**Kick-off: stud bolt fastening machine for exhaust manifolds**

An integrator is equipping one customer's manifold line. Two collar studs are driven into each outlet flange by hand there, and nobody can prove their torque. We need a floor-standing, hand-loaded station that drives them. Expect two machines a year. It is a mid-priced product: cost matters, but a stopped line costs the customer more.

**Workpiece**
- Ductile iron casting, 6 kg, about 420 mm long and 116 mm high, lying on its engine flange.
- Two 10 mm flange holes are free for locating: 360 mm apart, 30 mm behind the line of ports.
- The outlet face lies 85 mm behind that line and is turned 5° from it. Its two M10 x 1.25 holes are 80 mm apart, 56 mm above the engine flange.
- The operator starts the studs about 3 mm deep. When home they are 14 mm deep and stand out 30 mm.

**Targets**
- Tighten each stud to 25 N·m, and check it. The drive is to be good for 30 N·m.
- Machine time per casting: 50 s at most.
- Refuse a casting laid the wrong way round. Mark good castings permanently.
- Casting seat 850 to 1,100 mm above the floor, its centre at most 500 mm from the machine's front.
- Within 1,100 mm wide, 1,650 mm deep and 2,350 mm high, without supply leads. At most 700 kg, for the site's lifting gear.
- Supply: 220 V three-phase, 60 Hz, 600 W; air at 0.5 MPa.
- Two-hand start to ISO 13851. Motion stops when anyone reaches in at the front, and nobody can reach moving parts from the sides or rear.

**Site**
Indoors, with casting dust and oil mist. The customer's own fitters maintain the machine and must be able to adjust it with ordinary tools.

Processes and suppliers are open.

The designer's answer:

**Two studs, one spindle**

The casting sets most of the geometry. The stud axes lie 56 mm above the engine flange, 80 mm apart, on a face turned 5°. I have 25 N·m to deliver and 50 s to do it in.

Two spindles side by side would halve the driving time. They would also need two torque checks and two limiters, and a limiter for this torque comes out at 89 mm diameter, too wide to stand side by side at 80 mm centres. So I take one spindle and shift it. A stud started 3 mm deep has 11 mm to go, about 9 turns. The driver needs about 8 more to screw itself on. I allow 18 turns in and 10 back. At 93 rpm that is 18 s per stud, 36 s for both. Slides, clamps and marking add about 9 s, so one spindle is enough.

Each slide has only two useful positions: 80 mm apart across, 100 mm apart along the feed. Servo axes would buy nothing here. Air cylinders against adjustable stop screws do it, and the customer's fitters can set those with a spanner. Either the fixture or the slides must stand at 5°. I turn the slides, so the casting lies square to the operator. The seats for the cross slide's beds and for the risers are milled into the table in one set-up.

**Following the thread**

The stud advances at its own pitch, and the slide can't match that. If the feed cylinder pushed directly, its 628 N (bore 40 at 0.5 MPa) would bear on a barely started thread. So the slide runs to its stop and a 12 mm quill floats in the spindle on a coil spring. A stud started by hand pushes the quill back 26 mm of its 32, and 5 mm are left when the stud is home. The spring is 1.4 mm wire with 34 coils at 9.8 mm mean diameter, about 1.3 N/mm. Shortened from 120 to 95 mm, it pushes with 32 N, rising to 66 N.

A 6 mm cross pin in a slot carries the torque. At 30 N·m over an 18 mm mean diameter each end takes 1.7 kN, or 59 MPa in shear.

The driver must also let go. A plain threaded sleeve that jams on the stud could unscrew it again. Mine sits on a steep square thread of 8 mm lead. In reverse it turns 30° first and draws the quill's tip back 8 x 30/360 = 0.7 mm, which frees the jam before the sleeve unscrews.

**Torque: made, limited, measured**

A 0.4 kW gearmotor with a 25:1 gear gives 50 N·m at 70 rpm. A 32:24 toothed belt turns that into 37.5 N·m at 93 rpm; with a 20:1 gear it would be just 30 N·m before belt losses, so too little after them. Mounted in line, the same motor could do with the 20:1 gear and drive at 87 rpm: 39 s for both studs, which leaves almost nothing of the 50 s. The belt takes 36 s, only a little less. What still speaks for it is that the larger pulley can also be the middle member of the friction limiter.

The limiter must slip at 25 x 32/24 = 33 N·m. Two disc springs in series press with 1,700 N on two facings of 30 mm mean radius, which needs a friction coefficient of 0.32. At 530 N/mm, 0.1 mm of wear costs 3% of the torque, so the setting needs checking. A torque transducer ahead of the limiter sees every tightening, and its speed pulse counts the turns.

At 30 N·m the belt pulls 30/0.0306 = 980 N, against its 1,400 N rating. That pull must not reach the transducer. The limiter therefore has its own shaft in a double-row bearing, and a loose square passes torque only. The spindle runs in two 6204 bearings 220 mm apart, the rear one located and the front one free to float.

**Slides and stops**

| Axis | Needs | Has |
|---|---|---|
| Feed | 66 N of spring, plus friction | 628 N forward, 527 N back |
| Cross | friction under about 120 kg | 402 N, 345 N pulling |
| Clamps | 30 N·m over 324 mm: 93 N of lift | 982 N each |

Both slides run on size 20 profile rails with four carriages. Every end has a stop screw and a 9 J absorber. Arriving at 0.1 m/s, the feed's estimated 65 kg bring 0.3 J, and the cylinder adds 628 N x 10 mm = 6.3 J.

A safety stop vents the cylinders, so a restarted slide has no air cushion. At 0.3 m/s the feed would bring 2.9 + 6.3 = 9.2 J and the cross slide 5.4 + 4.0 = 9.4 J, both slightly too much. Dual speed controllers therefore meter the incoming air too, and this must be set and tested.

**Holding the casting**

The casting rests on four hardened pads. A round and a diamond pin of 9.9 mm enter its 10 mm holes. Each has a 2 mm land under a long taper, so a casting lifted askew doesn't jam. A fouling pin stops it lying the wrong way round, and a proximity switch confirms that it is there. The clamp and marker cylinders stand on a bridge carried by two side plates. Shims under the risers are ground at assembly to bring the studs to the spindle's height.

**Table, stand and guard**

Everything depends on the table staying flat. Taken as a 900 mm wide beam over the 1,005 mm between its pads, 25 mm plate sags 0.10 mm under 120 kg of slides; 15 mm plate would sag 0.47 mm. It weighs 247 kg. At 40 mm it would gain another 148 kg and exceed the mass limit. The stand is welded 50 x 3 square tube with its four pads faced after welding. The guard is 40 mm slotted aluminium profile, with 3 mm polycarbonate panes in its lower side and rear bays.

**Making two a year**

No tooling pays at this number. The table, slide plates and covers are cut by laser, most other fixture and slide pieces are milled from C45, and rotating pieces are turned, with 42CrMo4 for spindle, quill, driver and limiter shaft. The side plates are reamed for their dowels together with the seat and foot plates, and the spindle's pedestals together with the feed plate. The bearing carrier and its block are reamed apart, to a position of 0.02 mm. Motor, guides, cylinders, controls, transducer and belt are bought.

**Cables, assembly, service**

Motor and transducer cables hang in a loop behind the feed slide and go down through the table to glands in the cabinet's side. The feed's cylinder and stops stand beside its plate, where they can be reached once a side pane is off.

The stand, cabinet and air set come first, then table, cross slide, feed slide, drive, fixture, guard and controls. The motor base slides 10 mm inward to take the belt, and two jack screws tension it.

**Check against the brief**

- 25 N·m, checked: limiter setting and friction to be tested.
- Drive good for 30 N·m: the gearmotor's 50 N·m gives 50 x 24/32 = 37.5 N·m at 93 rpm, a quarter more than needed, before belt losses. To be tested, with the limiter set above its 25 N·m.
- 50 s: about 45 s by addition, to be tested.
- Wrong way round: the fouling pin is to be tried with castings.
- Mark: 402 N on iron of about 2,000 MPa hardness gives a dot of only 0.5 mm. To be tested; if it is too faint, the marker needs a larger cylinder.
- Seat height: met, 969 mm, between 850 and 1,100 mm. Reach: met, 418 mm from the button shelf's front, where 500 mm are allowed.
- Size: met, about 990 x 1,473 x 2,093 mm, within 1,100 x 1,650 x 2,350 mm.
- Mass: met. A first estimate gave 550 kg; the pieces add up to about 610 kg, under the 700 kg limit.
- Supply: 220 V and 0.5 MPa met. For 600 W, the full 30 N·m at 93 rpm takes 292 W at the spindle; at two-thirds efficiency, plus 101 W of controls, that makes about 540 W. At the 116 rpm of a 20:1 gear it would be about 650 W, over the limit. To be measured.
- Two-hand start: distance met. The guarded buttons are 594 mm apart on centres, which leaves 556 mm between them; it takes 550 mm to keep one arm's hand and elbow from spanning both. With the boxes 30 mm closer it would be only 526 mm. Timing to be tested, and also whether a hip can press a button, as they are only 817 mm above the floor; if so, they need deeper collars.
- Stop on reaching in: height met. The light curtain's window is 640 mm high in a 680 mm opening, which leaves 20 mm above and below it; a short bar with a 160 mm window would let a hand pass. The clamp and marker rods miss the stop itself: the air kept under their pistons drives them on up. A clamp's 75 mm at 150 mm/s take 0.5 s, and a hand at 2 m/s covers the 300 mm to the clamps in 0.15 s. To stop at once the rods need locks, which the model lacks; whether a guarded rise will do instead is still to be asked of the buyer. Whether all other motion stops before that is to be tested.
- Sides and rear: met. Panes close the five lower bays and panels the five above, with 1 mm gaps. The limiter and its pulley are uncovered behind them, so the machine must not run with a pane off.
- Ordinary tools: met for the stops, belt and speed controllers, with hex keys and 10 to 18 mm spanners. Missed for the limiter's nut, which needs a 55 mm spanner at most 8 mm thick, as the bearing carrier stands close behind it. One cut from 6 mm plate must be added to the parts list, and the buyer asked whether that will do.
- Dust and oil mist: missed. The cabinet's door has a 3 mm gap and no seal, and oil on the limiter's open facings would lower their friction and so the torque. The door needs a seal and the limiter a cover.
- Mid-priced: not costed. The cost, and the spares that keep a line stop short, must be worked out before release.

One more hazard: the vented clamp and marker rods hang vertically and may sink under their own weight after a stop, onto a hand that has reached in. Each of these three cylinders therefore has a pilot-operated check valve at its lower port, opened by the air of its upper port: the air kept under the piston holds the rod up, and a caught hand can still push it away. How long it holds is to be tested. But a rod that is stopped on its way doesn't stay there: this air drives it to the top, at a clamp with up to 825 N, and the gap between clamp nut and bridge closes from as much as 90 mm to 15 mm. The model still lacks a sheet sleeve around each clamp block's path, hung 100 mm down from the bridge, to keep hands out of that gap. That air stays when the supply is shut off, so each valve has a button that vents it before work on the cylinder.

To the buyer: the check valves, the wide-set buttons, the long curtain bars and the panes protect hands and arms, and the machine must not run without them. I can't release it before the clamps' sleeves, the door's seal and the limiter's cover are fitted, the limiter's spanner is in the parts list, the cost and spares are worked out, the buyer's answers are in and the tests named above are done.

design.py (build123d, millimetres) builds the pieces and their assembly, and ends with product, the parts list, where each made piece names the folder of its shop programs. Its other words: bodies: what moves as one, the first standing still; joins: how the copies of a body hold; joints: a tree, each at 0 in the pose drawn; stops: copies that meet at the end of a range; couples: gears, screws, belts and cables; springs: their two ends; cables: drawn only; order: each copy with the way it comes from, and how far; show: about six seconds of the product at work; carries: the load of its use; yearly: how many are made in a year; spec: the ratings, loads, sizes and flows of such a product; drives: what moves each axis; tools: tool points with their payload; tolerances: datums, sizes and fits that matter, by piece. Part 1 of 5:

FILE: design.py
"""Stud bolt fastening machine for exhaust manifolds: stand, guard, clamping fixture, two air slides and a belt-driven spindle."""

import math
from collections import namedtuple

from build123d import *


UP, DOWN, LEFT, RIGHT, FRONT, BACK = (0, 0, 1), (0, 0, -1), (-1, 0, 0), (1, 0, 0), (0, -1, 0), (0, 1, 0)
BOTH = (-1, 1)
CUT = Mode.SUBTRACT

# Fasteners
PITCH = {4: 0.7, 5: 0.8, 6: 1, 8: 1.25, 10: 1.5, 16: 2}
CLEAR = {4: 4.5, 5: 5.5, 6: 6.6, 8: 9, 10: 11, 16: 17}
SINK = {5: 10, 6: 11, 8: 14.5, 10: 17.5}
CAP_HEAD = {4: (7, 3), 5: (8.5, 4), 6: (10, 5), 8: (13, 6), 10: (16, 8)}  # ISO 4762: head, key
BUTTON_HEAD = {4: (7.6, 2.2, 2.5), 5: (9.5, 2.75, 3), 6: (10.5, 3.3, 4), 8: (14, 4.4, 5)}  # ISO 7380: head, height, key
DOWEL_D, DOWEL_L, DOWEL_SEAT = 8, 24, 13
DOWEL_POSITION = 0.02  # zone of dowel holes that are reamed in each piece on its own
KEY_W, KEY_L, KEY_SEAT, KEYWAY_TO = 6, 18, 3.5, 12.8  # DIN 6885 on a 20 mm shaft
LEAD_IN = 0.5
RIVET_NUT_D, CLINCH_D = 9, 5.4  # holes for rivet nuts M6 and clinch nuts M4

# Stand
TUBE, TUBE_WALL, TUBE_R, VENT_D = 50, 3, 5, 4
STAND_X, STAND_FRONT, STAND_L = 405, 20, 1340
LOW_Z, TOP_Z = 105, 685
LEG_Y, SHELF_RAIL_Y = (45, 1005, 1335), 755
LEG_L, CROSS_L = TOP_Z - LOW_Z - TUBE, 2 * STAND_X - TUBE
LOW_TOP, STAND_TOP = LOW_Z + TUBE / 2, TOP_Z + TUBE / 2
FOOT_Y = (90, 1290)
FOOT_SLEEVE_D = 24
SPARE_HOLE_X = (-120, -60)
PAD_L, PAD_T, PAD_Y, PAD_PITCH = 100, 25, (245, 1250), 60
SHELF_W, SHELF_FRONT, SHELF_D, SHELF_T = 780, 60, 710, 3
LEDGE_T, LEDGE_D = 6, 120

# Table
TABLE_W, TABLE_D, TABLE_T = 900, 1400, 25
TABLE_Z = STAND_TOP + PAD_T + TABLE_T
MAT_W, MAT_D, MAT_T = 788, 266, 3
WAY_D = 30
FIXTURE_WAY = (-196, 440)
SLIDE_WAY, MOTOR_WAY = (-345, 900), (-40, 1325)  # cable holes behind the fixture
POCKET, POCKET_ROOM, POCKET_R = 2, 2, 4  # milled seats under the rail beds and risers

# Guard
PROFILE, SLOT_W, SLOT_LIP, SLOT_ROOM, SLOT_DEPTH, SLOT_FLOOR, CORE_D, VOID = 40, 8.2, 4, 20, 12.5, 11, 6.8, 5.5
GUARD_H = 900
GUARD_TOP = TABLE_Z + GUARD_H
POST_X, POST_Y, MID_Y = (TABLE_W - PROFILE) / 2, (PROFILE / 2, TABLE_D - PROFILE / 2), TABLE_D / 2
SILL_Z, HEADER_Z, SIGN_Z, EAVE_Z = TABLE_Z + PROFILE / 2, 1395, 1460, GUARD_TOP - PROFILE / 2
SPAN_X, SPAN_Y, BAY, MID_POST_L = TABLE_W - 2 * PROFILE, TABLE_D - 2 * PROFILE, (TABLE_D - 3 * PROFILE) / 2, GUARD_H - 2 * PROFILE
KEY_HOLE, END_TAP, POST_TAP = 6, 20, 27
SPLICE_W, SPLICE_T, SPLICE_PITCH = 36, 4, 40
SLOT_WAY = 12  # the cables' lane in a post's slot
CURTAIN_WAY, CURTAIN_WAY_D = SPAN_X / 2 - 6, 8  # cable holes under the curtain's bars
PANEL_T, PANEL_GAP, PANEL_INSET, HOLDER_END, HOLDER_EYE = 3, 1, 3, 13, 11
ROOF_INSET, ROOF_SCREW_Y = 10, (130, 620, 1270)
LAMP_Y, LAMP_PITCH = 240, 620
CURTAIN_Z, CURTAIN_PITCH = 1100, 658  # from the mat to the rail above the opening
SCREEN_BOX_X, SCREEN_BOX_W, SCREEN_BOX_H, SCREEN_BOX_PITCH, SCREEN_SEAM_Y = -272, 286, 210, 180, -10
SCREEN_AT, LATCH_PITCH = (-12, -9), 138
SCREEN_WAY, SCREEN_WAY_D = (-100, -70, -88), 12
TOWER_X, TOWER_Z, TOWER_POLE_D, TOWER_POLE_L, TOWER_BASE_H, LENS_H = 500, 1395, 18, 265, 152, 66
TOWER_BRACKET_W, TOWER_BRACKET_T, TOWER_BEND_R, TOWER_LEG, TOWER_ARM, TOWER_SCREW_DROP = 36, 5, 8, 62, 70, (26, 50)

# Two-hand control
BOX_D, BOX_H, BOX_LID = 70, 63, 15
BOX_Z = STAND_TOP + LEDGE_T
BOX_TOP, BUTTON_Y = BOX_Z + BOX_H + BOX_LID, -BOX_D / 2 - 1
LEFT_BOX_X, LEFT_BOX_W, RIGHT_BOX_X, RIGHT_BOX_W, BUTTON_PITCH, BOX_PITCH = -286, 72, 281, 120, 54, 40  # 556 mm between the start buttons
START_X, STOP_X = (LEFT_BOX_X, RIGHT_BOX_X + BUTTON_PITCH / 2), RIGHT_BOX_X - BUTTON_PITCH / 2
BOX_WAY_Z, BOX_WAY_D = 10, 10
SWITCH_HOLE = 22.3  # IEC 60947-5-1
BUTTON_TRAVEL, LEGEND_T, CONTACT_WELL = 4, 1, 16

# Fixture
FIXTURE_Y, FIXTURE_D, SEAT_W = 345, 130, 490
RISER_W, RISER_H, FOOT_T = 85, 100, 20
ANCHOR_X, ANCHOR_Y = 60, 25
FOOT_DOWEL_Y, FOOT_SLOT_L, FOOT_SLOT_PLAY = 15, 11, 0.03
COVER_T, COVER_H, COVER_SCREW_Y, COVER_PITCH = 1.5, 98, -50, 40
GUSSET_T, GUSSET_H, GUSSET_TOP, GUSSET_TOE, GUSSET_SCREW_Z, GUSSET_SCREW_X = 16, 62, 40, 8, (22, 47), 35
SIDE_T, SIDE_H, SIDE_SCREW_Y = 20, 327, 35
WINDOWS = ((42, 32), (148, 50), (248, 50))  # height in the side plate, diameter
SEAT_T, SEAT_Z, SEAT_SCREW_Y, SEAT_DOWEL_Y = 20, 966, 42, 18
BRIDGE_T, BRIDGE_SCREW_Y, BRIDGE_WAY, BRIDGE_WAY_D = 15, (-45, 0, 45), (-222, -38), 24
SIDE_Z = TABLE_Z + RISER_H + FOOT_T
BRIDGE_Z = SIDE_Z + SIDE_H + BRIDGE_T
GUSSET_Y = (FIXTURE_D - GUSSET_T) / 2
REST_H, REST_D, SHANK_D, SHANK_L, PRESS = 3, 16, 10, 14, 0.03
LOCATOR_D, LOCATOR_H, LOCATOR_COLLAR, LOCATOR_LAND, LOCATOR_TIP, DIAMOND_W = 9.9, 11, 2.5, 2, 6, 6
COLLAR_FLAT, CLOCK_PIN_D, CLOCK_PIN_L, CLOCK_PIN_OUT, CLOCK_PLAY = 7, 3, 10, 2, 0.05
FOULING_PIN = (-135, 8)  # under the web of a casting that is laid the wrong way round
LOCATORS, RESTS, PART_SENSOR = ((-180, 30), (180, 30)), ((-180, -22), (-162, 18), (162, 18), (180, -22)), (-203, 0)
SENSOR_BOX_PITCH, BRIDGE_BOX, TABLE_BOX = 66, (58, 48), (-330, 1000)

# Workpiece
PORT_X, FLANGE_T = (-180, -90, 0, 90, 180), 12
OUTLET_Y, SKEW = 430, 5
STUD_PITCH, STUD_OUT, STUD_IN = 80, 30, 14  # M10 x 1.25
STUD_COLLAR_D, STUD_COLLAR_T = 14, 2

# Clamps and marker
CLAMP_X, CLAMP_TRAVEL, CLAMP_BOLTS, CLAMP_PILOT = 137, 75, 46.5, 40.2  # mounting face of ISO 15552, bore 50
CLAMP_CAP, CLAMP_CAP_H, CLAMP_BARREL_L = 64, 35, 140
BLOCK_W, BLOCK_H, CLAMP_PAD_T, TOOTH_H, TOOTH_W, CLAMP_PAD_Z = 35, 48, 20, 7, 16, 1135
CLAMP_PAD_SCREWS = ((-9, -9), (-9, 9))
MARKER, MARKER_TRAVEL = (-17, 33), 95
MOUNT_D, MOUNT_H, MOUNT_BORE, MOUNT_SCREW_R = 46, 43, 20, 17
PUNCH_D, PUNCH_L, PUNCH_TIP, PUNCH_CONE, PUNCH_Z = 16, 47, 0.3, 14, 1180

# Slides; x and y are measured from the middle of the cross plate, along its skewed edges
OUTLET = Pos(0, OUTLET_Y, 0) * Rot(0, 0, SKEW)
SLIDE_X, SLIDE_Y = 98, 475
SLIDE = OUTLET * Pos(SLIDE_X, SLIDE_Y, 0)
RAIL_W, RAIL_H, RAIL_SEAT, RAIL_PITCH, GUIDE_H, GUIDE_HOLES = 20, 17.5, 9, 60, 30, (36, 32)  # profile rail, size 20
BED_W, BED_LIP, PLATE_T = 40, 3, 20
CROSS_W, CROSS_D, CROSS_BED_H, CROSS_RAIL_L, CROSS_RAIL_X, CROSS_RAIL_Y, CROSS_GUIDE_X = 300, 660, 15, 440, -80, 220, 85
FEED_W, FEED_FRONT, FEED_REAR, FEED_CORNER, FEED_BED_H, FEED_RAIL_L, FEED_RAIL_X, FEED_GUIDE_Y = 240, -357, 365, 97, 25, 640, 90, (-230, 210)
CROSS_Z = TABLE_Z + CROSS_BED_H + GUIDE_H + PLATE_T
FEED_Z = CROSS_Z + FEED_BED_H + GUIDE_H + PLATE_T
FEED_IN, FEED_OUT = 40, 60
AirCylinder = namedtuple("AirCylinder", "bore outside stroke nose nose_pitch rod tip tip_pitch joint")
BORE_32, BORE_40 = AirCylinder(32, 38, 100, 26, 1.5, 12, 10, 1.25, 45), AirCylinder(40, 46, 125, 32, 2, 16, 14, 1.5, 55)
CYLINDER_ENDS, NOSE_L, ROD_TIP, ROD_THREAD, ROD_GRIP, PORT_IN, PORT_D = 70, 22, 52, 24, 14, 12, 9.7
NEEDLE_PITCH = 15  # between the two needles of a slide's dual speed controller
CROSS_CYLINDER, CROSS_AXIS_H, CROSS_OUT = (-163, -40), 22, 90
FEED_LANE = -150  # the feed's cylinder and stops stand beside its plate, where they can be reached once a side pane is off
FEED_CYLINDER, FEED_AXIS_H, FEED_ROD_OUT = (FEED_LANE, 240), 27, 72
EAR_X, EAR_D, STOP_EAR_Y, RAM_EAR_X, RAM_EAR_Y = -180, 40, (-245, -15), -210, 220
BRACKET_W, BRACKET_T, BRACKET_PITCH = 72, 14, 54
LUG_W, LUG_T, LUG_H, LUG_PITCH = 50, 20, 40, 30
CROSS_LUG = (CROSS_CYLINDER[0] + CROSS_OUT + ROD_TIP - ROD_GRIP + BORE_32.joint + LUG_T / 2, CROSS_CYLINDER[1])
FEED_LUG = (FEED_CYLINDER[0], FEED_CYLINDER[1] - FEED_ROD_OUT - ROD_TIP + ROD_GRIP - BORE_40.joint - LUG_T / 2)
STOP_PITCH, STOP_BOLTS, STOP_REACH, STOP_SCREW_L = 32, 22, 8, 70
CROSS_STOP, CROSS_STOP_AXIS, CROSS_STOP_Y, STRIKER_X = (44, 75, 62), 27, 132, 138
FEED_STOP, FEED_STOP_AXIS, FEED_STRIKER = (44, 56, 44), 30, (FEED_LANE, -140)
STOP_OFF = LUG_T / 2 + STOP_REACH + CROSS_STOP[0] / 2
CROSS_STOPS = (Pos(-STRIKER_X - STUD_PITCH - STOP_OFF, CROSS_STOP_Y) * Rot(0, 0, 180), Pos(STRIKER_X + STOP_OFF, CROSS_STOP_Y))
FEED_STOPS = (Pos(FEED_STRIKER[0], FEED_STRIKER[1] - FEED_IN - STOP_OFF) * Rot(0, 0, -90), Pos(FEED_STRIKER[0], FEED_STRIKER[1] + FEED_OUT + STOP_OFF) * Rot(0, 0, 90))
TIE_X, TIE_Y = 115, (-55, 55, 165, 295)
CROSS_TIES, LOOP_TIE, MOTOR_TIE = ((-200, 285), (-200, 315)), (-318, 290), (40, 1329)

# Spindle
SPINDLE_X, AXIS_Z, NOSE_Y = STUD_PITCH / 2 - SLIDE_X, 1025, -420
JOURNAL, BEARING_D, BEARING_W = 20, 47, 14  # 6204
PEDESTAL_W, PEDESTAL_T, PEDESTAL_TOP, PEDESTAL_Y, PEDESTAL_BORE, SEAT_DEPTH = 90, 25, 37, (-349, -128), 38, 16
PEDESTAL_SCREW_X, PEDESTAL_DOWEL_X = 33, 14
CAP_D, CAP_T, CAP_BORE, CAP_SPIGOT_BORE, CAP_PCD = 72, 6, 28, 40, 60
SPINDLE_Y, SPINDLE_L, SPINDLE_D, THREAD_L, RELIEF_W, RELIEF_D = -352, 310, 25, 11, 2, 18.4
BEARING_Y = (PEDESTAL_Y[0] + PEDESTAL_T - SEAT_DEPTH + 1, PEDESTAL_Y[1] + PEDESTAL_T - SEAT_DEPTH)
STUD_GRIP = 10  # how far the stud enters the driver
QUILL_D, QUILL_PLAY, QUILL_L, QUILL_Y, FLOAT, FLOAT_PIN_D, FLOAT_PIN_Y = 12, 0.04, 110, NOSE_Y + STUD_GRIP, 32, 6, -310
FLOAT_LEFT = STUD_OUT + FEED_IN - SLIDE_Y - QUILL_Y  # 5 mm of float still follow a stud that is home; one started by hand takes 26
QUILL_BORE_L, TAIL_D, TAIL_L, SLOT_PLAY, PIN_GRIP = 72, 11.6, 14, 0.2, 0.02  # the quill's tail runs free beyond the ground bore
SPRING_D, SPRING_WIRE, SPRING_COILS, SPRING_L, SPRING_FREE = 11.2, 1.4, 34, 95, 120
TIP_D, TIP_R = 8, 250
RAMP_D, RAMP_ROOT, RAMP_LEAD, RAMP_STARTS, RAMP_GROOVE, RAMP_PLAY = 16, 12.2, 8, 2, 2.1, 0.4  # square thread
RAMP_FROM, RAMP_TO, RELEASE = 14, 24, 30
SLEEVE_BORE, SLEEVE_THREAD, SLEEVE_MOUTH, DRIVER_PIN_D, DRIVER_PIN_AT = 16.6, 9, 12, 6, 29
DRIVER_SLOT_L, DRIVER_SLOT_W, DRIVER_SLOT_TILT = 11, 6.6, 7.5
SLEEVE_D, SLEEVE_L = 22, 35
NOSE_D, NOSE_RING_D, NOSE_RING_L, NOSE_BORE, NOSE_NUT_L, SPANNER_HOLE, SPACER_D = 30, 36, 18, 23, 58, 4, 27

# Belt and torque limiter
TOOTH_PITCH, PITCH_LINE, GROOVE_R, GROOVE_DEPTH, TOOTH_TIP_R, PULLEY_W, BELT_W = 8, 0.686, 2.6, 3.5, 1, 22, 20  # HTD 8M
PULLEY_FLANGE_D, PULLEY_FLANGE_T = 66, 2.5
MOTOR_TEETH, SPINDLE_TEETH, CENTRES = 32, 24, 87.4
MOTOR_X, LIMITER_Y = SPINDLE_X + CENTRES, -90
LIMITER_D, HUB_L, HUB_FLANGE, HUB_D, HUB_FLATS, HUB_THREAD, RECESS_D, RECESS, DISH_D, DISH = 89, 56, 8, 40, 37, 12, 28, 3, 79, 1
FACING_D, FACING_T, BUSH_D, BUSH_L, PRESSURE_T, TAB_WASHER_T, LIMITER_NUT_AF, LIMITER_NUT_T = 72, 3, 49, 27, 4, 1.5, 55, 8
DISC_SPRING_D, DISC_SPRING_BORE, DISC_SPRING_T, DISC_SPRING_H = 80, 41, 1.8, 2.85
HOOD_TOP, HOOD_SKIRT, HOOD_REACH, HOOD_L, HOOD_SCREW_Y = 48, 50, 38, 94, (0, 40)
PULLEY_Y = LIMITER_Y + HUB_FLANGE + FACING_T
PRESSURE_Y = PULLEY_Y + PULLEY_W + FACING_T
TAB_WASHER_Y = PRESSURE_Y + PRESSURE_T + 2 * DISC_SPRING_H
SPINDLE_NUT_Y = PULLEY_Y + PULLEY_W + PULLEY_FLANGE_T
SPINDLE_RELIEFS = (THREAD_L, SPINDLE_NUT_Y - 1 - SPINDLE_Y)

# Motor base
BASE_LEFT, BASE_RIGHT, BASE_FRONT, BASE_REAR, BASE_T, BASE_BOLT_X, BASE_BOLT_Y = -90, 75, -15, 295, 15, (-72, 65), (15, 120)
BELT_SLACK, BELT_TAKE_UP = 10, 4  # how far the base slides toward the spindle and away from it
JACK_T, JACK_W, JACK_PITCH, JACK_SCREW_L = 14, 44, 30, 40
TRANSDUCER_Y, TRANSDUCER_D, TRANSDUCER_L, TRANSDUCER_PLUG = -3, 76, 53, 11
STAND_BLOCK_W, STAND_BLOCK_D, STAND_BLOCK_H, STAND_BLOCK_Y, TRANSDUCER_BOLTS = 104, 60, 45, 20, (86, 44)
CARRIER_T, CARRIER_BORE, CARRIER_BOLTS, CARRIER_DOWEL_X, RETAINER_T, DOUBLE_ROW_W = 23, 40, (52, 23), 10, 3, 20.6  # 3204
SHOULDER_D, SHOULDER_L, SQUARE, SQUARE_PLAY, SQUARE_L, SOCKET_DEPTH = 31, 6, 9.5, 0.1, 12, 13  # square drive 3/8 inch
CARRIER_Y = STAND_BLOCK_Y - STAND_BLOCK_D / 2 - CARRIER_T
DOUBLE_ROW_Y = CARRIER_Y + CARRIER_T - DOUBLE_ROW_W
LIMITER_L, LIMITER_SHAFT_Y = DOUBLE_ROW_Y - LIMITER_Y, LIMITER_Y + RECESS + 0.5
LIMITER_SHAFT_L = CARRIER_Y + CARRIER_T + SHOULDER_L - LIMITER_SHAFT_Y
COUPLING_Y, GEARMOTOR_Y, MOTOR_FOOT_W, MOTOR_BOLT_X, MOTOR_BOLT_Y = 54, 115, 150, 66, (160, 265)
LIMITER_KEY_Y, TRANSDUCER_KEY_Y, MOTOR_KEY_Y = -55, 67, 96
BASE_Z = FEED_Z + BASE_T

# Cabinet
CABINET_W, CABINET_H, CABINET_Y, SHEET_T, BEND_R = 600, 500, 70, 1.5, 1.5
CABINET_D = 220
CABINET_Z = LOW_TOP + SHELF_T
CABINET_MID = CABINET_Z + CABINET_H / 2
ANGLE, ANGLE_T, DOOR_GAP, DOOR_RIM, PIVOT_IN, PIVOT_D, DOOR_OPEN = 25, 3, 3, 20, 14, 8, 39
DOOR_W, DOOR_H = CABINET_W - 2 * (ANGLE + DOOR_GAP), CABINET_H - 2 * (ANGLE + DOOR_GAP)
PIVOT = (DOOR_W / 2 - PIVOT_IN, CABINET_Y + DOOR_RIM / 2)
DOOR_SWING = 2 * math.degrees(math.atan2(PIVOT_IN + DOOR_GAP, DOOR_RIM / 2))
DOOR = Pos(*PIVOT, CABINET_MID) * Rot(0, 0, DOOR_OPEN) * Pos(-PIVOT[0], -DOOR_RIM / 2, 0) * Rot(90, 0, 0)
DOOR_STOP_W, DOOR_STOP_T, DOOR_STOP_L = 12, 5, 440
PIVOT_L, PIVOT_HOLE = 6, 6.2
SELECTORS = [(x, 90) for x in (-50, 50)] + [(x, y) for y in (-27, -85) for x in (-70, 0, 70)]
SELECTOR_TURNS = (-45, 45, -45, 45, 45, -45, 45, 0)
LOCK_AT, LOCK_HOLE = (-243, 0), (20, 72)
GLAND_HOLE = 20.5
GLANDS = [(y, 175 + 40 * k) for y in (125, 170) for k in range(5)]
CABINET_BOLTS = [(x, y) for x in (-240, 240) for y in (120, 190)]
BACKPLATE_W, BACKPLATE_H, BACKPLATE_T, STANDOFF_D, STANDOFF_L = 520, 420, 2, 8.7, 12
STANDOFFS = [(x, y) for x in (-248, 248) for y in (-140, 140)]
DIN_Y, DIN_L, DUCT_Y, DUCT_X, DUCT_L, PANEL_SCREW_END = (-90, 90), 464, (-180, 0, 180), -40, 380, 10  # the ducts end short of the inverter
EARTH_AT, EARTH_PITCH, DOOR_EARTH, DOOR_TIE = (239, -80), 86, (235, -190), (140, 160)
SHOULDER_Z, ENTRY_Z, POLE_PITCH, SCREW_IN, DECK_IN, DECK_RISE = 45, 34, 10, 6, 13, 16
BACKPLATE = Pos(0, CABINET_Y + CABINET_D - STANDOFF_L - BACKPLATE_T, CABINET_MID) * Rot(90, 0, 0)

# Air set
AIR_T, AIR_BRACKET_L, AIR_BRACKET_H, AIR_BRACKET_W, AIR_BRACKET_Y, AIR_BRACKET_Z, AIR_SCREW_Z, AIR_SCREW_PITCH = 3, 495, 55, 40, 640, 642, 679, 180
AIR_CORNER, SILENCER_X = 15, (-44, -5)
FRL_X, FRL_Y, FRL_PITCH, FRL_HANGER_X = 425, 714, 66, 408
VALVE_PLATE_W, VALVE_PLATE_H, VALVE_PLATE_Y, VALVE_PLATE_Z, VALVE_PLATE_PITCH = 240, 265, 450, 435, 180
HOSE_END, MAINS_END = (190, 745), (800, 170)
VALVES_Y, VALVES_Z, VALVE_PITCH, VALVE_WINDOW, VALVE_BOLTS = 412, 532, 28, (110, 60), (116, 120)
DUMP_Y, DUMP_Z, DUMP_PITCH = 535, 600, 40


# Features


def toward(point, out, across=None):
    """A place at point whose z axis points along out."""
    return Plane(origin=point, x_dir=across, z_dir=out).location


def block(x0, x1, y0, y1, z0, z1, r=0, mode=Mode.ADD):
    """A block between limits; r rounds its upright edges."""
    with BuildSketch(Plane.XY.offset(z0)) as outline:
        with Locations(((x0 + x1) / 2, (y0 + y1) / 2)):
            RectangleRounded(x1 - x0, y1 - y0, r) if r else Rectangle(x1 - x0, y1 - y0)
    extrude(outline.sketch, z1 - z0, mode=mode)


def slab(w, d, z0, z1, r=0, mode=Mode.ADD):
    block(-w / 2, w / 2, -d / 2, d / 2, z0, z1, r, mode)


def prism(corners, plane, depth, mode=Mode.ADD):
    with BuildSketch(plane) as outline:
        Polygon(*corners, align=None)
    extrude(outline.sketch, depth, dir=plane.z_dir, mode=mode)


def hexagon(flats, z0, z1, mode=Mode.ADD):
    with BuildSketch(Plane.XY.offset(z0)) as outline:
        RegularPolygon(flats / 2, 6, major_radius=False)
    extrude(outline.sketch, z1 - z0, mode=mode)


def turned(*profile, mode=Mode.ADD):
    """Revolves corners (diameter, z) about z."""
    with BuildSketch(Plane.XZ) as half:
        Polygon(*[(d / 2, z) for d, z in profile], align=None)
    revolve(half.sketch, Axis.Z, mode=mode)


def boss(points, out, d, length, mode=Mode.ADD):
    with Locations(*[toward(p, out) for p in points]):
        Cylinder(d / 2, length, align=(Align.CENTER, Align.CENTER, Align.MIN), mode=mode)


def drill(points, out, d, depth):
    """Holes into the face that looks along out."""
    boss(points, -Vector(out), d, depth, CUT)


def tap(points, out, d, depth, pitch=None):
    """Blind threads, with the core hole four pitches deeper."""
    pitch = pitch or PITCH[d]
    drill(points, out, d, depth)
    drill(points, out, d - pitch, depth + 4 * pitch)


def dowel_seat(points, out):
    drill(points, out, DOWEL_D, DOWEL_SEAT)
    drill(points, out, DOWEL_D - 0.2, DOWEL_SEAT + 2)


def counterbore(points, out, size, through, sink=None):
    drill(points, out, CLEAR[size], through)
    drill(points, out, SINK[size], sink or size + 1)


def at_z(points, z):
    return [(x, y, z) for x, y in points]


def grid(w, d, x=0, y=0):
    return [(x + i * w / 2, y + j * d / 2) for i in BOTH for j in BOTH]


def moved(place, points):
    return [tuple((place * Pos(*p)).position)[:len(p)] for p in points]


def ring(outside, bore, length):
    with BuildPart() as part:
        turned((bore, 0), (outside, 0), (outside, length), (bore, length))
    return part.part


def folded(corners, t, r, plane, width):
    """Sheet of thickness t that lies left of the outer corners, bent at radius r, centred on the plane."""
    points = [Vector(*c) for c in corners]
    normals = [Vector(0, 0, 1).cross((b - a).normalized()) * t for a, b in zip(points, points[1:])]
    inner = [points[0] + normals[0], *[p + m + n for p, m, n in zip(points[1:], normals, normals[1:])], points[-1] + normals[-1]]
    with BuildSketch(plane) as section:
        Polygon(*points, *inner[::-1], align=None)
        for bends, radius in ((points[1:-1], r + t), (inner[1:-1], r)):
            fillet([v for v in section.vertices() if any((Vector(v) - b).length < 1e-6 for b in bends)], radius)
    extrude(section.sketch, width / 2, both=True)


def square_tube(length):
    slab(TUBE, TUBE, 0, length, TUBE_R)
    slab(TUBE - 2 * TUBE_WALL, TUBE - 2 * TUBE_WALL, 0, length, TUBE_R - TUBE_WALL, CUT)


def guard_profile(length, post=False):
    """Slotted profile 40 x 40, slot 8, tapped M8 at both ends; a corner post only at its foot."""
    face = PROFILE / 2
    half = [(face, SLOT_W / 2), (face - SLOT_LIP, SLOT_W / 2), (face - SLOT_LIP, SLOT_ROOM / 2), (face - 2 * SLOT_LIP, SLOT_ROOM / 2), (face - SLOT_DEPTH, SLOT_FLOOR / 2)]
    with BuildSketch() as section:
        RectangleRounded(PROFILE, PROFILE, 2)
        with PolarLocations(0, 4):
            Polygon(*half, *[(x, -y) for x, y in half[::-1]], align=None, mode=CUT)
        with Locations(*grid(PROFILE - 10, PROFILE - 10)):
            Rectangle(VOID, VOID, mode=CUT)
        Circle(CORE_D / 2, mode=CUT)
    extrude(section.sketch, length)
    drill([(0, 0, 0)], DOWN, 8, POST_TAP if post else END_TAP)
    if not post:
        drill([(0, 0, length)], UP, 8, END_TAP)


def key_holes(heights, out):
    """Holes through a profile for the key that tightens a rail's end screw."""
    drill([Vector(out) * PROFILE / 2 + Vector(0, 0, z) for z in heights], out, KEY_HOLE, PROFILE)


def keyseat(d, z, length):
    with BuildSketch(Plane.YZ.offset(d / 2 - KEY_SEAT)) as seat:
        with Locations((0, z)):
            SlotOverall(length, KEY_W, rotation=90)
    extrude(seat.sketch, KEY_W, mode=CUT)


def keyway(z0, z1, to=KEYWAY_TO):
    block(0, to, -KEY_W / 2, KEY_W / 2, z0, z1, mode=CUT)


def pulley_d(teeth):
    return round(teeth * TOOTH_PITCH / math.pi - 2 * PITCH_LINE, 2)


def groove_centres(teeth):
    """The centre of the groove on the x axis, and that of the tip radius on its left, which touches groove and rim."""
    groove, tip = pulley_d(teeth) / 2 - GROOVE_DEPTH + GROOVE_R, pulley_d(teeth) / 2 - TOOTH_TIP_R
    angle = math.acos((groove ** 2 + tip ** 2 - (GROOVE_R + TOOTH_TIP_R) ** 2) / (2 * groove * tip))
    return Vector(groove, 0), Vector(tip * math.cos(angle), tip * math.sin(angle))


def pulley_teeth(teeth, bore):
    r, (groove, tip) = pulley_d(teeth) / 2, groove_centres(teeth)
    flank, rim = groove + (tip - groove).normalized() * GROOVE_R, tip.normalized() * r
    form = [Vector(rim.X, -rim.Y), Vector(flank.X, -flank.Y), Vector(r - GROOVE_DEPTH, 0), flank, rim]
    grooves = [[point.rotate(Axis.Z, 360 * k / teeth) for point in form] for k in range(teeth)]
    with BuildSketch() as section:
        with BuildLine():
            for (a, b, floor, c, d), following in zip(grooves, grooves[1:] + grooves[:1]):
                RadiusArc(a, b, -TOOTH_TIP_R)
                ThreePointArc(b, floor, c)
                RadiusArc(c, d, -TOOTH_TIP_R)
                RadiusArc(d, following[0], -r)
        make_face()
        Circle(bore / 2, mode=CUT)
    extrude(section.sketch, PULLEY_W)


def ramp_grooves(inside, outside, phase, z0, z1):
    """The grooves of the driver's steep right-hand thread between two heights; phase is the height of one on the x axis."""
    with BuildLine() as path:
        Helix(RAMP_LEAD, RAMP_LEAD, RAMP_D / 2)
    with BuildSketch(Plane.XZ) as section:
        with Locations(((inside + outside) / 4, 0)):
            Rectangle((outside - inside) / 2, RAMP_GROOVE)
    turn = sweep(section.sketch, path.line, is_frenet=True, mode=Mode.PRIVATE)
    zone, pitch = Solid.make_cylinder(outside, z1 - z0, Plane.XY.offset(z0)), RAMP_LEAD / RAMP_STARTS
    for k in range(math.ceil((z0 - phase - RAMP_LEAD - RAMP_GROOVE / 2) / pitch), math.ceil((z1 - phase + RAMP_GROOVE / 2) / pitch)):
        add(Pos(0, 0, phase + k * pitch) * turn & zone, mode=CUT)


def pockets(seats):
    """Shallow seats (place, length, width) in a plate's top."""
    with BuildSketch() as outline:
        for place, length, width in seats:
            with Locations(place):
                RectangleRounded(length, width, POCKET_R)
    extrude(outline.sketch, -POCKET, mode=CUT)


def bed_seat(bed, length):
    """The bed is pushed against the wall on its shoulder's side."""
    return bed * Pos(0, -POCKET_ROOM / 2), length + 2 * POCKET_R, BED_W + POCKET_ROOM


def ear(x, reach, y0, y1):
    """The corners of an ear on a plate's left edge, from the rear."""
    return [(x, y1), (reach, y1), (reach, y0), (x, y0)]


def hub_eye(thickness):
    """The bore with two flats that keys a disc to the limiter's hub."""
    with BuildSketch() as eye:
        Circle(HUB_D / 2 + 0.1)
        Rectangle(LIMITER_D, HUB_FLATS + 0.2, mode=Mode.INTERSECT)
    extrude(eye.sketch, thickness, mode=CUT)


def rail_holes(length):
    count = int((length - 30) // RAIL_PITCH) + 1
    return [(k - (count - 1) / 2) * RAIL_PITCH for k in range(count)]


# Hole patterns that two pieces share
SIDES = (Pos(-SEAT_W / 2, FIXTURE_Y) * Rot(0, 0, 180), Pos(SEAT_W / 2, FIXTURE_Y))
ANCHORS = [(ANCHOR_X, s * ANCHOR_Y) for s in BOTH]
SIDE_SCREWS = [(SIDE_T / 2, s * SIDE_SCREW_Y) for s in BOTH]
FOOT_DOWELS = [(SIDE_T / 2, s * FOOT_DOWEL_Y) for s in BOTH]
SEAT_DOWELS = [(0, s * SEAT_DOWEL_Y, SEAT_Z - SEAT_T / 2 - SIDE_Z) for s in BOTH]
CLOCK_PIN = (LOCATORS[1][0] + COLLAR_FLAT + CLOCK_PLAY + CLOCK_PIN_D / 2, LOCATORS[1][1])
TOE_SCREWS = [(SIDE_T + GUSSET_SCREW_X, s * GUSSET_Y) for s in BOTH]
BRIDGE_SCREWS = [(s * (SEAT_W + SIDE_T) / 2, y) for s in BOTH for y in BRIDGE_SCREW_Y]
CLAMP_SCREWS = [p for s in BOTH for p in grid(CLAMP_BOLTS, CLAMP_BOLTS, s * CLAMP_X)]
MOUNT_SCREWS = [(s * MOUNT_SCREW_R, 0) for s in BOTH]
SENSOR_BOX_SCREWS = [(s * SENSOR_BOX_PITCH / 2, 0) for s in BOTH]
TABLE_SCREWS = [(s * STAND_X, y + e * PAD_PITCH / 2) for s in BOTH for y in PAD_Y for e in BOTH]
POSTS = [(s * POST_X, y) for y in POST_Y for s in BOTH]
ROOF_SCREWS = [(s * POST_X, y) for s in BOTH for y in ROOF_SCREW_Y]
SCREEN_BOX_SCREWS = [(SCREEN_BOX_X + s * SCREEN_BOX_PITCH / 2, POST_Y[0]) for s in BOTH]
CROSS_BEDS = [SLIDE * Pos(CROSS_RAIL_X, s * CROSS_RAIL_Y) for s in BOTH]
FEED_BEDS = [Pos(s * FEED_RAIL_X, 0) * Rot(0, 0, 90) for s in BOTH]
TABLE_SEATS = [*(bed_seat(bed, CROSS_RAIL_L) for bed in CROSS_BEDS),
               *((side * Pos(RISER_W / 2, 0) * Rot(0, 0, 90), FIXTURE_D + POCKET_ROOM, RISER_W + POCKET_ROOM) for side in SIDES)]
PLATE_SEATS = [bed_seat(bed, FEED_RAIL_L) for bed in FEED_BEDS]
CROSS_RAIL_SCREWS = [(CROSS_RAIL_X + x, s * CROSS_RAIL_Y) for s in BOTH for x in rail_holes(CROSS_RAIL_L)]
FEED_RAIL_SCREWS = [(s * FEED_RAIL_X, y) for s in BOTH for y in rail_holes(FEED_RAIL_L)]
CROSS_GUIDES = grid(2 * CROSS_GUIDE_X, 2 * CROSS_RAIL_Y)
FEED_GUIDES = [(s * FEED_RAIL_X, y) for y in FEED_GUIDE_Y for s in BOTH]
CROSS_GUIDE_SCREWS = [p for at in CROSS_GUIDES for p in grid(*GUIDE_HOLES, *at)]
FEED_GUIDE_SCREWS = [p for at in FEED_GUIDES for p in grid(*GUIDE_HOLES[::-1], *at)]
CROSS_BRACKET = Pos(*CROSS_CYLINDER)
FEED_BRACKET = Pos(*FEED_CYLINDER) * Rot(0, 0, -90)
BRACKET_SCREWS = [(BRACKET_T / 2, s * BRACKET_PITCH / 2) for s in BOTH]
STOP_SCREWS = [(s * STOP_BOLTS / 2, 0) for s in BOTH]
CROSS_STRIKERS = [(s * STRIKER_X, CROSS_STOP_Y) for s in BOTH]
CROSS_LUG_SCREWS = [(x, y + s * LUG_PITCH / 2) for x, y in (CROSS_LUG, *CROSS_STRIKERS) for s in BOTH]
FEED_LUG_SCREWS = [(x + s * LUG_PITCH / 2, y) for x, y in (FEED_LUG, FEED_STRIKER) for s in BOTH]
PEDESTAL_SCREWS = [(SPINDLE_X + s * PEDESTAL_SCREW_X, y + PEDESTAL_T / 2) for y in PEDESTAL_Y for s in BOTH]
PEDESTAL_DOWELS = [(SPINDLE_X + s * PEDESTAL_DOWEL_X, y + PEDESTAL_T / 2) for y in PEDESTAL_Y for s in BOTH]
DRIVER_SLOT = Pos(0, DRIVER_PIN_AT) * Rot(0, 0, DRIVER_SLOT_TILT) * Pos((DRIVER_SLOT_L - DRIVER_PIN_D) / 2, 0)  # the pin lies at its driving end
CAP_SCREWS = grid(CAP_PCD / math.sqrt(2), CAP_PCD / math.sqrt(2))
BASE_BOLTS = [(x, y) for x in BASE_BOLT_X for y in BASE_BOLT_Y]
JACKS = [Pos(MOTOR_X + BASE_LEFT - BELT_SLACK - 2 - JACK_T / 2, y) for y in BASE_BOLT_Y]
JACK_BOLTS = [(0, s * JACK_PITCH / 2) for s in BOTH]
CARRIER_DROP = AXIS_Z - BASE_Z - STAND_BLOCK_H / 2
CARRIER_SCREWS, CARRIER_DOWELS = grid(*CARRIER_BOLTS, 0, CARRIER_DROP), [(s * CARRIER_DOWEL_X, CARRIER_DROP) for s in BOTH]
MOTOR_BOLTS = [(s * MOTOR_BOLT_X, y) for s in BOTH for y in MOTOR_BOLT_Y]
TABLE_TIES = (SLIDE * Pos(*LOOP_TIE), Pos(*MOTOR_TIE) * Rot(0, 0, 90))
AIR_SCREWS = [(STAND_X + TUBE / 2, AIR_BRACKET_Y + k * AIR_SCREW_PITCH, AIR_SCREW_Z) for k in (-1, 0, 1)]
VALVE_PLATE_SCREWS = [(STAND_X - TUBE / 2, VALVE_PLATE_Y + s * VALVE_PLATE_PITCH / 2, TOP_Z) for s in BOTH]
EARTH_SCREWS = [(EARTH_AT[0], EARTH_AT[1] + s * EARTH_PITCH / 2) for s in BOTH]
DIN_SCREW_X, DUCT_SCREW_X = ([s * (length / 2 - PANEL_SCREW_END) for s in BOTH] for length in (DIN_L, DUCT_L))
PANEL_SCREWS = [(x, y) for y in DIN_Y for x in DIN_SCREW_X] + [(DUCT_X + x, y) for y in DUCT_Y for x in DUCT_SCREW_X]
DUMP_SCREWS = [(DUMP_Y, DUMP_Z + s * DUMP_PITCH / 2) for s in BOTH]
SPLICE_SCREWS = [(k * SPLICE_PITCH, 0) for k in (-1, 0, 1)]


# Stand and table


def make_low_rail():
    with BuildPart() as part:
        square_tube(STAND_L)
        drill([(0, TUBE / 2, y - STAND_FRONT) for y in FOOT_Y], BACK, FOOT_SLEEVE_D, TUBE)
    return part.part


def make_foot_sleeve():
    """Takes the squeeze of a foot's two nuts off the rail's walls."""
    return ring(FOOT_SLEEVE_D, CLEAR[16], TUBE)


def make_left_top_rail():
    with BuildPart() as part:
        square_tube(STAND_L)
    return part.part


def make_right_top_rail():
    with BuildPart() as part:
        square_tube(STAND_L)
        drill([(TUBE / 2, TOP_Z - z, y - STAND_FRONT) for _, y, z in AIR_SCREWS], RIGHT, RIVET_NUT_D, TUBE_WALL)
        drill([(-TUBE / 2, TOP_Z - z, y - STAND_FRONT) for _, y, z in VALVE_PLATE_SCREWS], LEFT, RIVET_NUT_D, TUBE_WALL)
    return part.part


def make_leg():
    with BuildPart() as part:
        square_tube(LEG_L)
        drill([(-TUBE / 2, 0, TUBE)], LEFT, VENT_D, TUBE_WALL)  # welding vent
    return part.part


def make_stand_tie():
    with BuildPart() as part:
        square_tube(CROSS_L)
        drill([(0, -TUBE / 2, CROSS_L / 2)], FRONT, VENT_D, TUBE_WALL)  # welding vent
    return part.part


def make_front_tie():
    with BuildPart() as part:
        square_tube(CROSS_L)
        drill([(-TUBE / 2, 0, CROSS_L / 2 + x) for x in SPARE_HOLE_X], LEFT, CLEAR[5], TUBE_WALL)
    return part.part


def make_table_pad():
    with BuildPart() as part:
        slab(TUBE, PAD_L, 0, PAD_T)
        drill([(0, s * PAD_PITCH / 2, PAD_T) for s in BOTH], UP, 10, PAD_T)
    return part.part


def make_shelf():
    with BuildPart() as part:
        block(-SHELF_W / 2, SHELF_W / 2, 0, SHELF_D, 0, SHELF_T)
        with Locations(*[(s * STAND_X, LEG_Y[0] - SHELF_FRONT) for s in BOTH]):
            Box(TUBE + 12, TUBE + 12, 4 * SHELF_T, mode=CUT)
        drill([(x, y - SHELF_FRONT, SHELF_T) for x, y in CABINET_BOLTS], UP, CLEAR[6], SHELF_T)
    return part.part


def ledge(width):
    with BuildPart() as part:
        block(-width / 2 - 2, width / 2 + 2, -BOX_D / 2 - 2, LEDGE_D - BOX_D / 2 - 2, 0, LEDGE_T, 3)
        drill([(s * BOX_PITCH / 2, 0, LEDGE_T) for s in BOTH], UP, 4, LEDGE_T)
    return part.part


def make_left_ledge():
    return ledge(LEFT_BOX_W)


def make_right_ledge():
    return ledge(RIGHT_BOX_W)


def make_table():
    with BuildPart() as part:
        block(-TABLE_W / 2, TABLE_W / 2, 0, TABLE_D, -TABLE_T, 0, 2)
        pockets(TABLE_SEATS)
        counterbore(at_z(TABLE_SCREWS, 0), UP, 10, TABLE_T)
        drill(at_z(POSTS, 0), UP, CLEAR[8], TABLE_T)
        drill([(s * CURTAIN_WAY, POST_Y[0], 0) for s in BOTH], UP, CURTAIN_WAY_D, TABLE_T)
        drill(at_z((FIXTURE_WAY, SLIDE_WAY, MOTOR_WAY), 0), UP, WAY_D, TABLE_T)
        for side in SIDES:
            drill(at_z(moved(side, ANCHORS), 0), UP, 10, TABLE_T)
            drill(moved(side, [(ANCHOR_X, 0, 0)]), UP, DOWEL_D, DOWEL_SEAT + 2)
        tap(at_z(moved(SLIDE, CROSS_RAIL_SCREWS), 0), UP, 5, POCKET + 11)
        tap(at_z(moved(SLIDE * CROSS_BRACKET, BRACKET_SCREWS), 0), UP, 6, 13)
        tap([p for stop in CROSS_STOPS for p in at_z(moved(SLIDE * stop, STOP_SCREWS), 0)], UP, 8, 15)
        tap(at_z(moved(Pos(*TABLE_BOX), SENSOR_BOX_SCREWS), 0), UP, 4, 10)
        tap([tie.position for tie in TABLE_TIES], UP, 4, 10)
    return part.part


def make_mat():
    with BuildPart() as part:
        slab(MAT_W, MAT_D, 0, MAT_T, 2)
    return part.part


# Guard


def make_front_post():
    with BuildPart() as part:
        guard_profile(GUARD_H, post=True)
        key_holes([z - TABLE_Z for z in (SIGN_Z, EAVE_Z)], RIGHT)
        key_holes([z - TABLE_Z for z in (SILL_Z, HEADER_Z, EAVE_Z)], BACK)
    return part.part


def make_rear_post():
    with BuildPart() as part:
        guard_profile(GUARD_H, post=True)
        for out in (RIGHT, BACK):
            key_holes([z - TABLE_Z for z in (SILL_Z, HEADER_Z, EAVE_Z)], out)
    return part.part


def make_middle_post():
    with BuildPart() as part:
        guard_profile(MID_POST_L)
    return part.part


def make_sill_rail():
    with BuildPart() as part:
        guard_profile(SPAN_Y)
        key_holes([SPAN_Y / 2], BACK)
    return part.part


def make_eave_rail():
    with BuildPart() as part:
        guard_profile(SPAN_Y)
        key_holes([SPAN_Y / 2], BACK)
        key_holes([LAMP_Y - PROFILE], RIGHT)
    return part.part


def make_header_rail():
    with BuildPart() as part:
        guard_profile(BAY)
    return part.part


def make_guard_tie():
    with BuildPart() as part:
        guard_profile(SPAN_X)
    return part.part


def make_header_splice():
    """Joins two header rails to a middle post, where no key could reach an end screw."""
    with BuildPart() as part:
        slab(2 * SPLICE_PITCH + SPLICE_W, SPLICE_W, 0, SPLICE_T, 4)
        drill(at_z(SPLICE_SCREWS, SPLICE_T), UP, CLEAR[5], SPLICE_T)
    return part.part


def panel_eyes(width, height):
    return [(k * (width / 2 - HOLDER_END), s * (height / 2 - HOLDER_EYE)) for s in BOTH for k in (-1, 0, 1)]


def header_panel(width, rail_z):
    height = EAVE_Z - rail_z - PROFILE
    with BuildPart() as part:
        slab(width - 2 * PANEL_GAP, height - 2 * PANEL_GAP, -PANEL_T, 0, 2)
        drill(at_z(panel_eyes(width, height), 0), UP, CLEAR[6], PANEL_T)
    return part.part


def make_front_panel():
    return header_panel(SPAN_X, SIGN_Z)


def make_side_panel():
    return header_panel(BAY, HEADER_Z)


def make_rear_panel():
    return header_panel(SPAN_X, HEADER_Z)


def pane_eyes(width, height):
    """A pane in a lower bay is also held at half its height."""
    return panel_eyes(width, height) + [(s * (width / 2 - HOLDER_EYE), 0) for s in BOTH]


def lower_pane(width):
    height = HEADER_Z - SILL_Z - PROFILE
    with BuildPart() as part:
        slab(width - 2 * PANEL_GAP, height - 2 * PANEL_GAP, -PANEL_T, 0, 2)
        drill(at_z(pane_eyes(width, height), 0), UP, CLEAR[6], PANEL_T)
    return part.part


def make_side_pane():
    return lower_pane(BAY)


def make_rear_pane():
    return lower_pane(SPAN_X)


def make_roof():
    with BuildPart() as part:
        block(ROOF_INSET - TABLE_W / 2, TABLE_W / 2 - ROOF_INSET, ROOF_INSET, TABLE_D - ROOF_INSET, 0, PANEL_T)
        with Locations(*POSTS):
            Box(PROFILE + 2 * PANEL_GAP, PROFILE + 2 * PANEL_GAP, 4 * PANEL_T, mode=CUT)
        drill(at_z(ROOF_SCREWS + SCREEN_BOX_SCREWS, PANEL_T), UP, CLEAR[6], PANEL_T)
    return part.part


def make_tower_bracket():
    with BuildPart() as part:
        folded([(TOWER_ARM, 0), (0, 0), (0, -TOWER_LEG)], TOWER_BRACKET_T, TOWER_BEND_R, Plane.XZ, TOWER_BRACKET_W)
        drill([(TOWER_X - TABLE_W / 2, 0, 0)], UP, TOWER_POLE_D + 0.5, TOWER_BRACKET_T)
        drill([(0, 0, -drop) for drop in TOWER_SCREW_DROP], LEFT, CLEAR[5], TOWER_BRACKET_T)
    return part.part


# Fixture


def make_riser():
    with BuildPart() as part:
        block(0, RISER_W, -FIXTURE_D / 2, FIXTURE_D / 2, 0, RISER_H, 2)
        drill(at_z(ANCHORS, RISER_H), UP, CLEAR[10], RISER_H)
        dowel_seat([(ANCHOR_X, 0, RISER_H)], UP)
        dowel_seat([(ANCHOR_X, 0, 0)], DOWN)
        tap([(RISER_W, y, z) for y, z in grid(2 * COVER_SCREW_Y, COVER_PITCH, 0, RISER_H / 2)], RIGHT, 5, 10)
    return part.part


def make_riser_shim():
    """Ground at assembly, so that the studs' axis meets the spindle's."""
    with BuildPart() as part:
        block(0, RISER_W, -FIXTURE_D / 2, FIXTURE_D / 2, -POCKET, 0, POCKET_R)
        drill(at_z(ANCHORS, 0), UP, CLEAR[10], POCKET)
        drill([(ANCHOR_X, 0, 0)], UP, CLEAR[8], POCKET)
    return part.part


def make_riser_cover():
    front, side = -FIXTURE_D / 2 - COVER_T, RISER_W + COVER_T
    with BuildPart() as part:
        folded([(0, front), (side, front), (side, FIXTURE_D / 2)], COVER_T, BEND_R, Plane.XY, COVER_H)
        drill([(side, COVER_SCREW_Y, s * COVER_PITCH / 2) for s in BOTH], RIGHT, CLEAR[5], COVER_T)
    return part.part


def foot_plate():
    block(0, RISER_W, -FIXTURE_D / 2, FIXTURE_D / 2, 0, FOOT_T)
    drill(at_z(ANCHORS, FOOT_T), UP, CLEAR[10], FOOT_T)
    drill(at_z(FOOT_DOWELS, FOOT_T), UP, DOWEL_D, FOOT_T)
    counterbore(at_z(SIDE_SCREWS, 0), DOWN, 8, FOOT_T)
    counterbore(at_z(TOE_SCREWS, 0), DOWN, 6, FOOT_T)


def make_foot_plate():
    with BuildPart() as part:
        foot_plate()
        drill([(ANCHOR_X, 0, FOOT_T)], UP, DOWEL_D, FOOT_T)
    return part.part


def make_slotted_foot_plate():
    """Its slot takes the second riser's dowel, whatever the error in their pitch."""
    with BuildPart() as part:
        foot_plate()
        with BuildSketch():
            with Locations((ANCHOR_X, 0)):
                SlotOverall(FOOT_SLOT_L, DOWEL_D + FOOT_SLOT_PLAY)
        extrude(amount=DOWEL_SEAT + 1, mode=CUT)
    return part.part

def make_gusset():
    toe = RISER_W - SIDE_T
    with BuildPart() as part:
        prism([(0, 0), (toe, 0), (toe, GUSSET_TOE), (GUSSET_TOP, GUSSET_H), (0, GUSSET_H)], Plane.XZ.offset(-GUSSET_T / 2), GUSSET_T)
        tap([(0, 0, z) for z in GUSSET_SCREW_Z], LEFT, 6, 14)
        tap([(GUSSET_SCREW_X, 0, 0)], DOWN, 6, 14)
    return part.part


def make_side_plate():
    seat = SEAT_Z - SEAT_T / 2 - SIDE_Z
    with BuildPart() as part:
        block(0, SIDE_T, -FIXTURE_D / 2, FIXTURE_D / 2, 0, SIDE_H)
        for z, d in WINDOWS:
            drill([(0, 0, z)], LEFT, d, SIDE_T)
        counterbore([(0, s * GUSSET_Y, z) for s in BOTH for z in GUSSET_SCREW_Z], LEFT, 6, SIDE_T)
        counterbore([(SIDE_T, s * SEAT_SCREW_Y, seat) for s in BOTH], RIGHT, 8, SIDE_T)
        drill(SEAT_DOWELS, LEFT, DOWEL_D, SIDE_T)
        tap(at_z(SIDE_SCREWS, 0), DOWN, 8, 17)
        drill(at_z(FOOT_DOWELS, 0), DOWN, DOWEL_D, DOWEL_SEAT + 2)
        tap([(SIDE_T / 2, y, SIDE_H) for y in BRIDGE_SCREW_Y], UP, 10, 21)
    return part.part


def make_seat_plate():
    with BuildPart() as part:
        slab(SEAT_W, FIXTURE_D, -SEAT_T, 0)
        drill(at_z(LOCATORS + RESTS, 0), UP, SHANK_D, SEAT_T)
        drill([(*PART_SENSOR, 0)], UP, 12, SEAT_T)  # M12 x 1
        drill([(*CLOCK_PIN, 0)], UP, CLOCK_PIN_D, SEAT_T)
        dowel_seat([(*FOULING_PIN, 0)], UP)
        for s in BOTH:
            tap([(s * SEAT_W / 2, e * SEAT_SCREW_Y, -SEAT_T / 2) for e in BOTH], (s, 0, 0), 8, 17)
            drill([(s * SEAT_W / 2, e * SEAT_DOWEL_Y, -SEAT_T / 2) for e in BOTH], (s, 0, 0), DOWEL_D, DOWEL_SEAT + 2)
    return part.part


def make_bridge():
    with BuildPart() as part:
        slab(SEAT_W + 2 * SIDE_T, FIXTURE_D, -BRIDGE_T, 0)
        drill(at_z(BRIDGE_SCREWS, 0), UP, CLEAR[10], BRIDGE_T)
        drill([(s * CLAMP_X, 0, 0) for s in BOTH], UP, CLAMP_PILOT, BRIDGE_T)
        counterbore(at_z(CLAMP_SCREWS, -BRIDGE_T), DOWN, 8, BRIDGE_T, 8)
        drill([(*MARKER, 0)], UP, MOUNT_BORE, BRIDGE_T)
        counterbore(at_z(moved(Pos(*MARKER), MOUNT_SCREWS), -BRIDGE_T), DOWN, 5, BRIDGE_T, 5)
        drill([(*BRIDGE_WAY, 0)], UP, BRIDGE_WAY_D, BRIDGE_T)
        tap(at_z(moved(Pos(*BRIDGE_BOX), SENSOR_BOX_SCREWS), 0), UP, 4, 9)
    return part.part


def seat_pin(collar, *nose):
    """A shank that is pressed into the seat plate up to its collar."""
    shank = SHANK_D + PRESS
    turned((0, -SHANK_L), (shank - 1, -SHANK_L), (shank, 1 - SHANK_L), (shank, 0), (REST_D, 0), (REST_D, collar), *nose)


# A short land under a long taper, so that a casting that is lifted askew can't jam
LOCATOR_NOSE = ((LOCATOR_D, LOCATOR_COLLAR), (LOCATOR_D, REST_H + LOCATOR_LAND), (LOCATOR_TIP, REST_H + LOCATOR_H), (0, REST_H + LOCATOR_H))


def make_rest_pad():
    with BuildPart() as part:
        seat_pin(REST_H, (0, REST_H))
    return part.part


def make_round_locator():
    with BuildPart() as part:
        seat_pin(LOCATOR_COLLAR, *LOCATOR_NOSE)
    return part.part


def make_diamond_locator():
    """Relieved down to its collar, whose flat lies against a pin."""
    with BuildPart() as part:
        seat_pin(LOCATOR_COLLAR, *LOCATOR_NOSE)
        with Locations(*[(s * (DIAMOND_W + REST_D) / 2, 0, LOCATOR_COLLAR) for s in BOTH]):
            Box(REST_D, REST_D, REST_H + LOCATOR_H, align=(Align.CENTER, Align.CENTER, Align.MIN), mode=CUT)
        block(COLLAR_FLAT, REST_D, -REST_D / 2, REST_D / 2, 0, LOCATOR_COLLAR, mode=CUT)
    return part.part


def make_clamp_block():
    with BuildPart() as part:
        slab(BLOCK_W, BLOCK_W, 0, BLOCK_H)
        tap([(0, 0, BLOCK_H)], UP, 18, 21, 1.5)
        tap(at_z(CLAMP_PAD_SCREWS, 0), DOWN, 5, 13)
    return part.part


def make_clamp_pad():
    with BuildPart() as part:
        slab(BLOCK_W, BLOCK_W, -CLAMP_PAD_T, 0)
        block(BLOCK_W / 2 - TOOTH_W, BLOCK_W / 2, -BLOCK_W / 2, BLOCK_W / 2, -CLAMP_PAD_T - TOOTH_H, -CLAMP_PAD_T)
        counterbore(at_z(CLAMP_PAD_SCREWS, -CLAMP_PAD_T), DOWN, 5, CLAMP_PAD_T)
    return part.part


def make_marker_mount():
    with BuildPart() as part:
        turned((MOUNT_BORE, 0), (MOUNT_D, 0), (MOUNT_D, MOUNT_H - 3), (MOUNT_D - 6, MOUNT_H), (MOUNT_BORE, MOUNT_H))
        tap([(0, 0, MOUNT_H)], UP, BORE_32.nose, NOSE_L + 3, BORE_32.nose_pitch)
        tap(at_z(MOUNT_SCREWS, 0), DOWN, 5, 12)
    return part.part


def make_marking_punch():
    with BuildPart() as part:
        turned((0, 0), (PUNCH_TIP, 0), (PUNCH_D, PUNCH_CONE), (PUNCH_D, PUNCH_L), (0, PUNCH_L))
        tap([(0, 0, PUNCH_L)], UP, BORE_32.tip, ROD_GRIP + 2, BORE_32.tip_pitch)
    return part.part


# Slides


def rail_bed(length, height):
    """A bar under a profile rail, with a shoulder that lines the rail up."""
    with BuildPart() as part:
        slab(length, BED_W, -POCKET, height)
        block(-length / 2, length / 2, RAIL_W / 2, BED_W / 2, height, height + BED_LIP)
        drill([(x, 0, height) for x in rail_holes(length)], UP, CLEAR[5], height + POCKET)
    return part.part


def make_cross_bed():
    return rail_bed(CROSS_RAIL_L, CROSS_BED_H)


def make_feed_bed():
    return rail_bed(FEED_RAIL_L, FEED_BED_H)


def make_cross_plate():
    edge, end = CROSS_W / 2, CROSS_D / 2
    ears = ear(-edge, RAM_EAR_X, RAM_EAR_Y, end)[1:] + ear(-edge, EAR_X, *STOP_EAR_Y)
    with BuildPart() as part:
        prism([(-edge, -end), (edge, -end), (edge, end), *ears], Plane.XY.offset(-PLATE_T), PLATE_T)
        pockets(PLATE_SEATS)
        counterbore(at_z(CROSS_GUIDE_SCREWS, 0), UP, 5, PLATE_T, 9)
        counterbore(at_z(CROSS_LUG_SCREWS, 0), UP, 8, PLATE_T)
        tap(at_z(FEED_RAIL_SCREWS, 0), UP, 5, POCKET + 11)
        tap(at_z(CROSS_TIES, 0), UP, 4, 8)
        tap(at_z(moved(FEED_BRACKET, BRACKET_SCREWS), 0), UP, 6, 12)
        drill([p for stop in FEED_STOPS for p in at_z(moved(stop, STOP_SCREWS), 0)], UP, 8, PLATE_T)
    return part.part
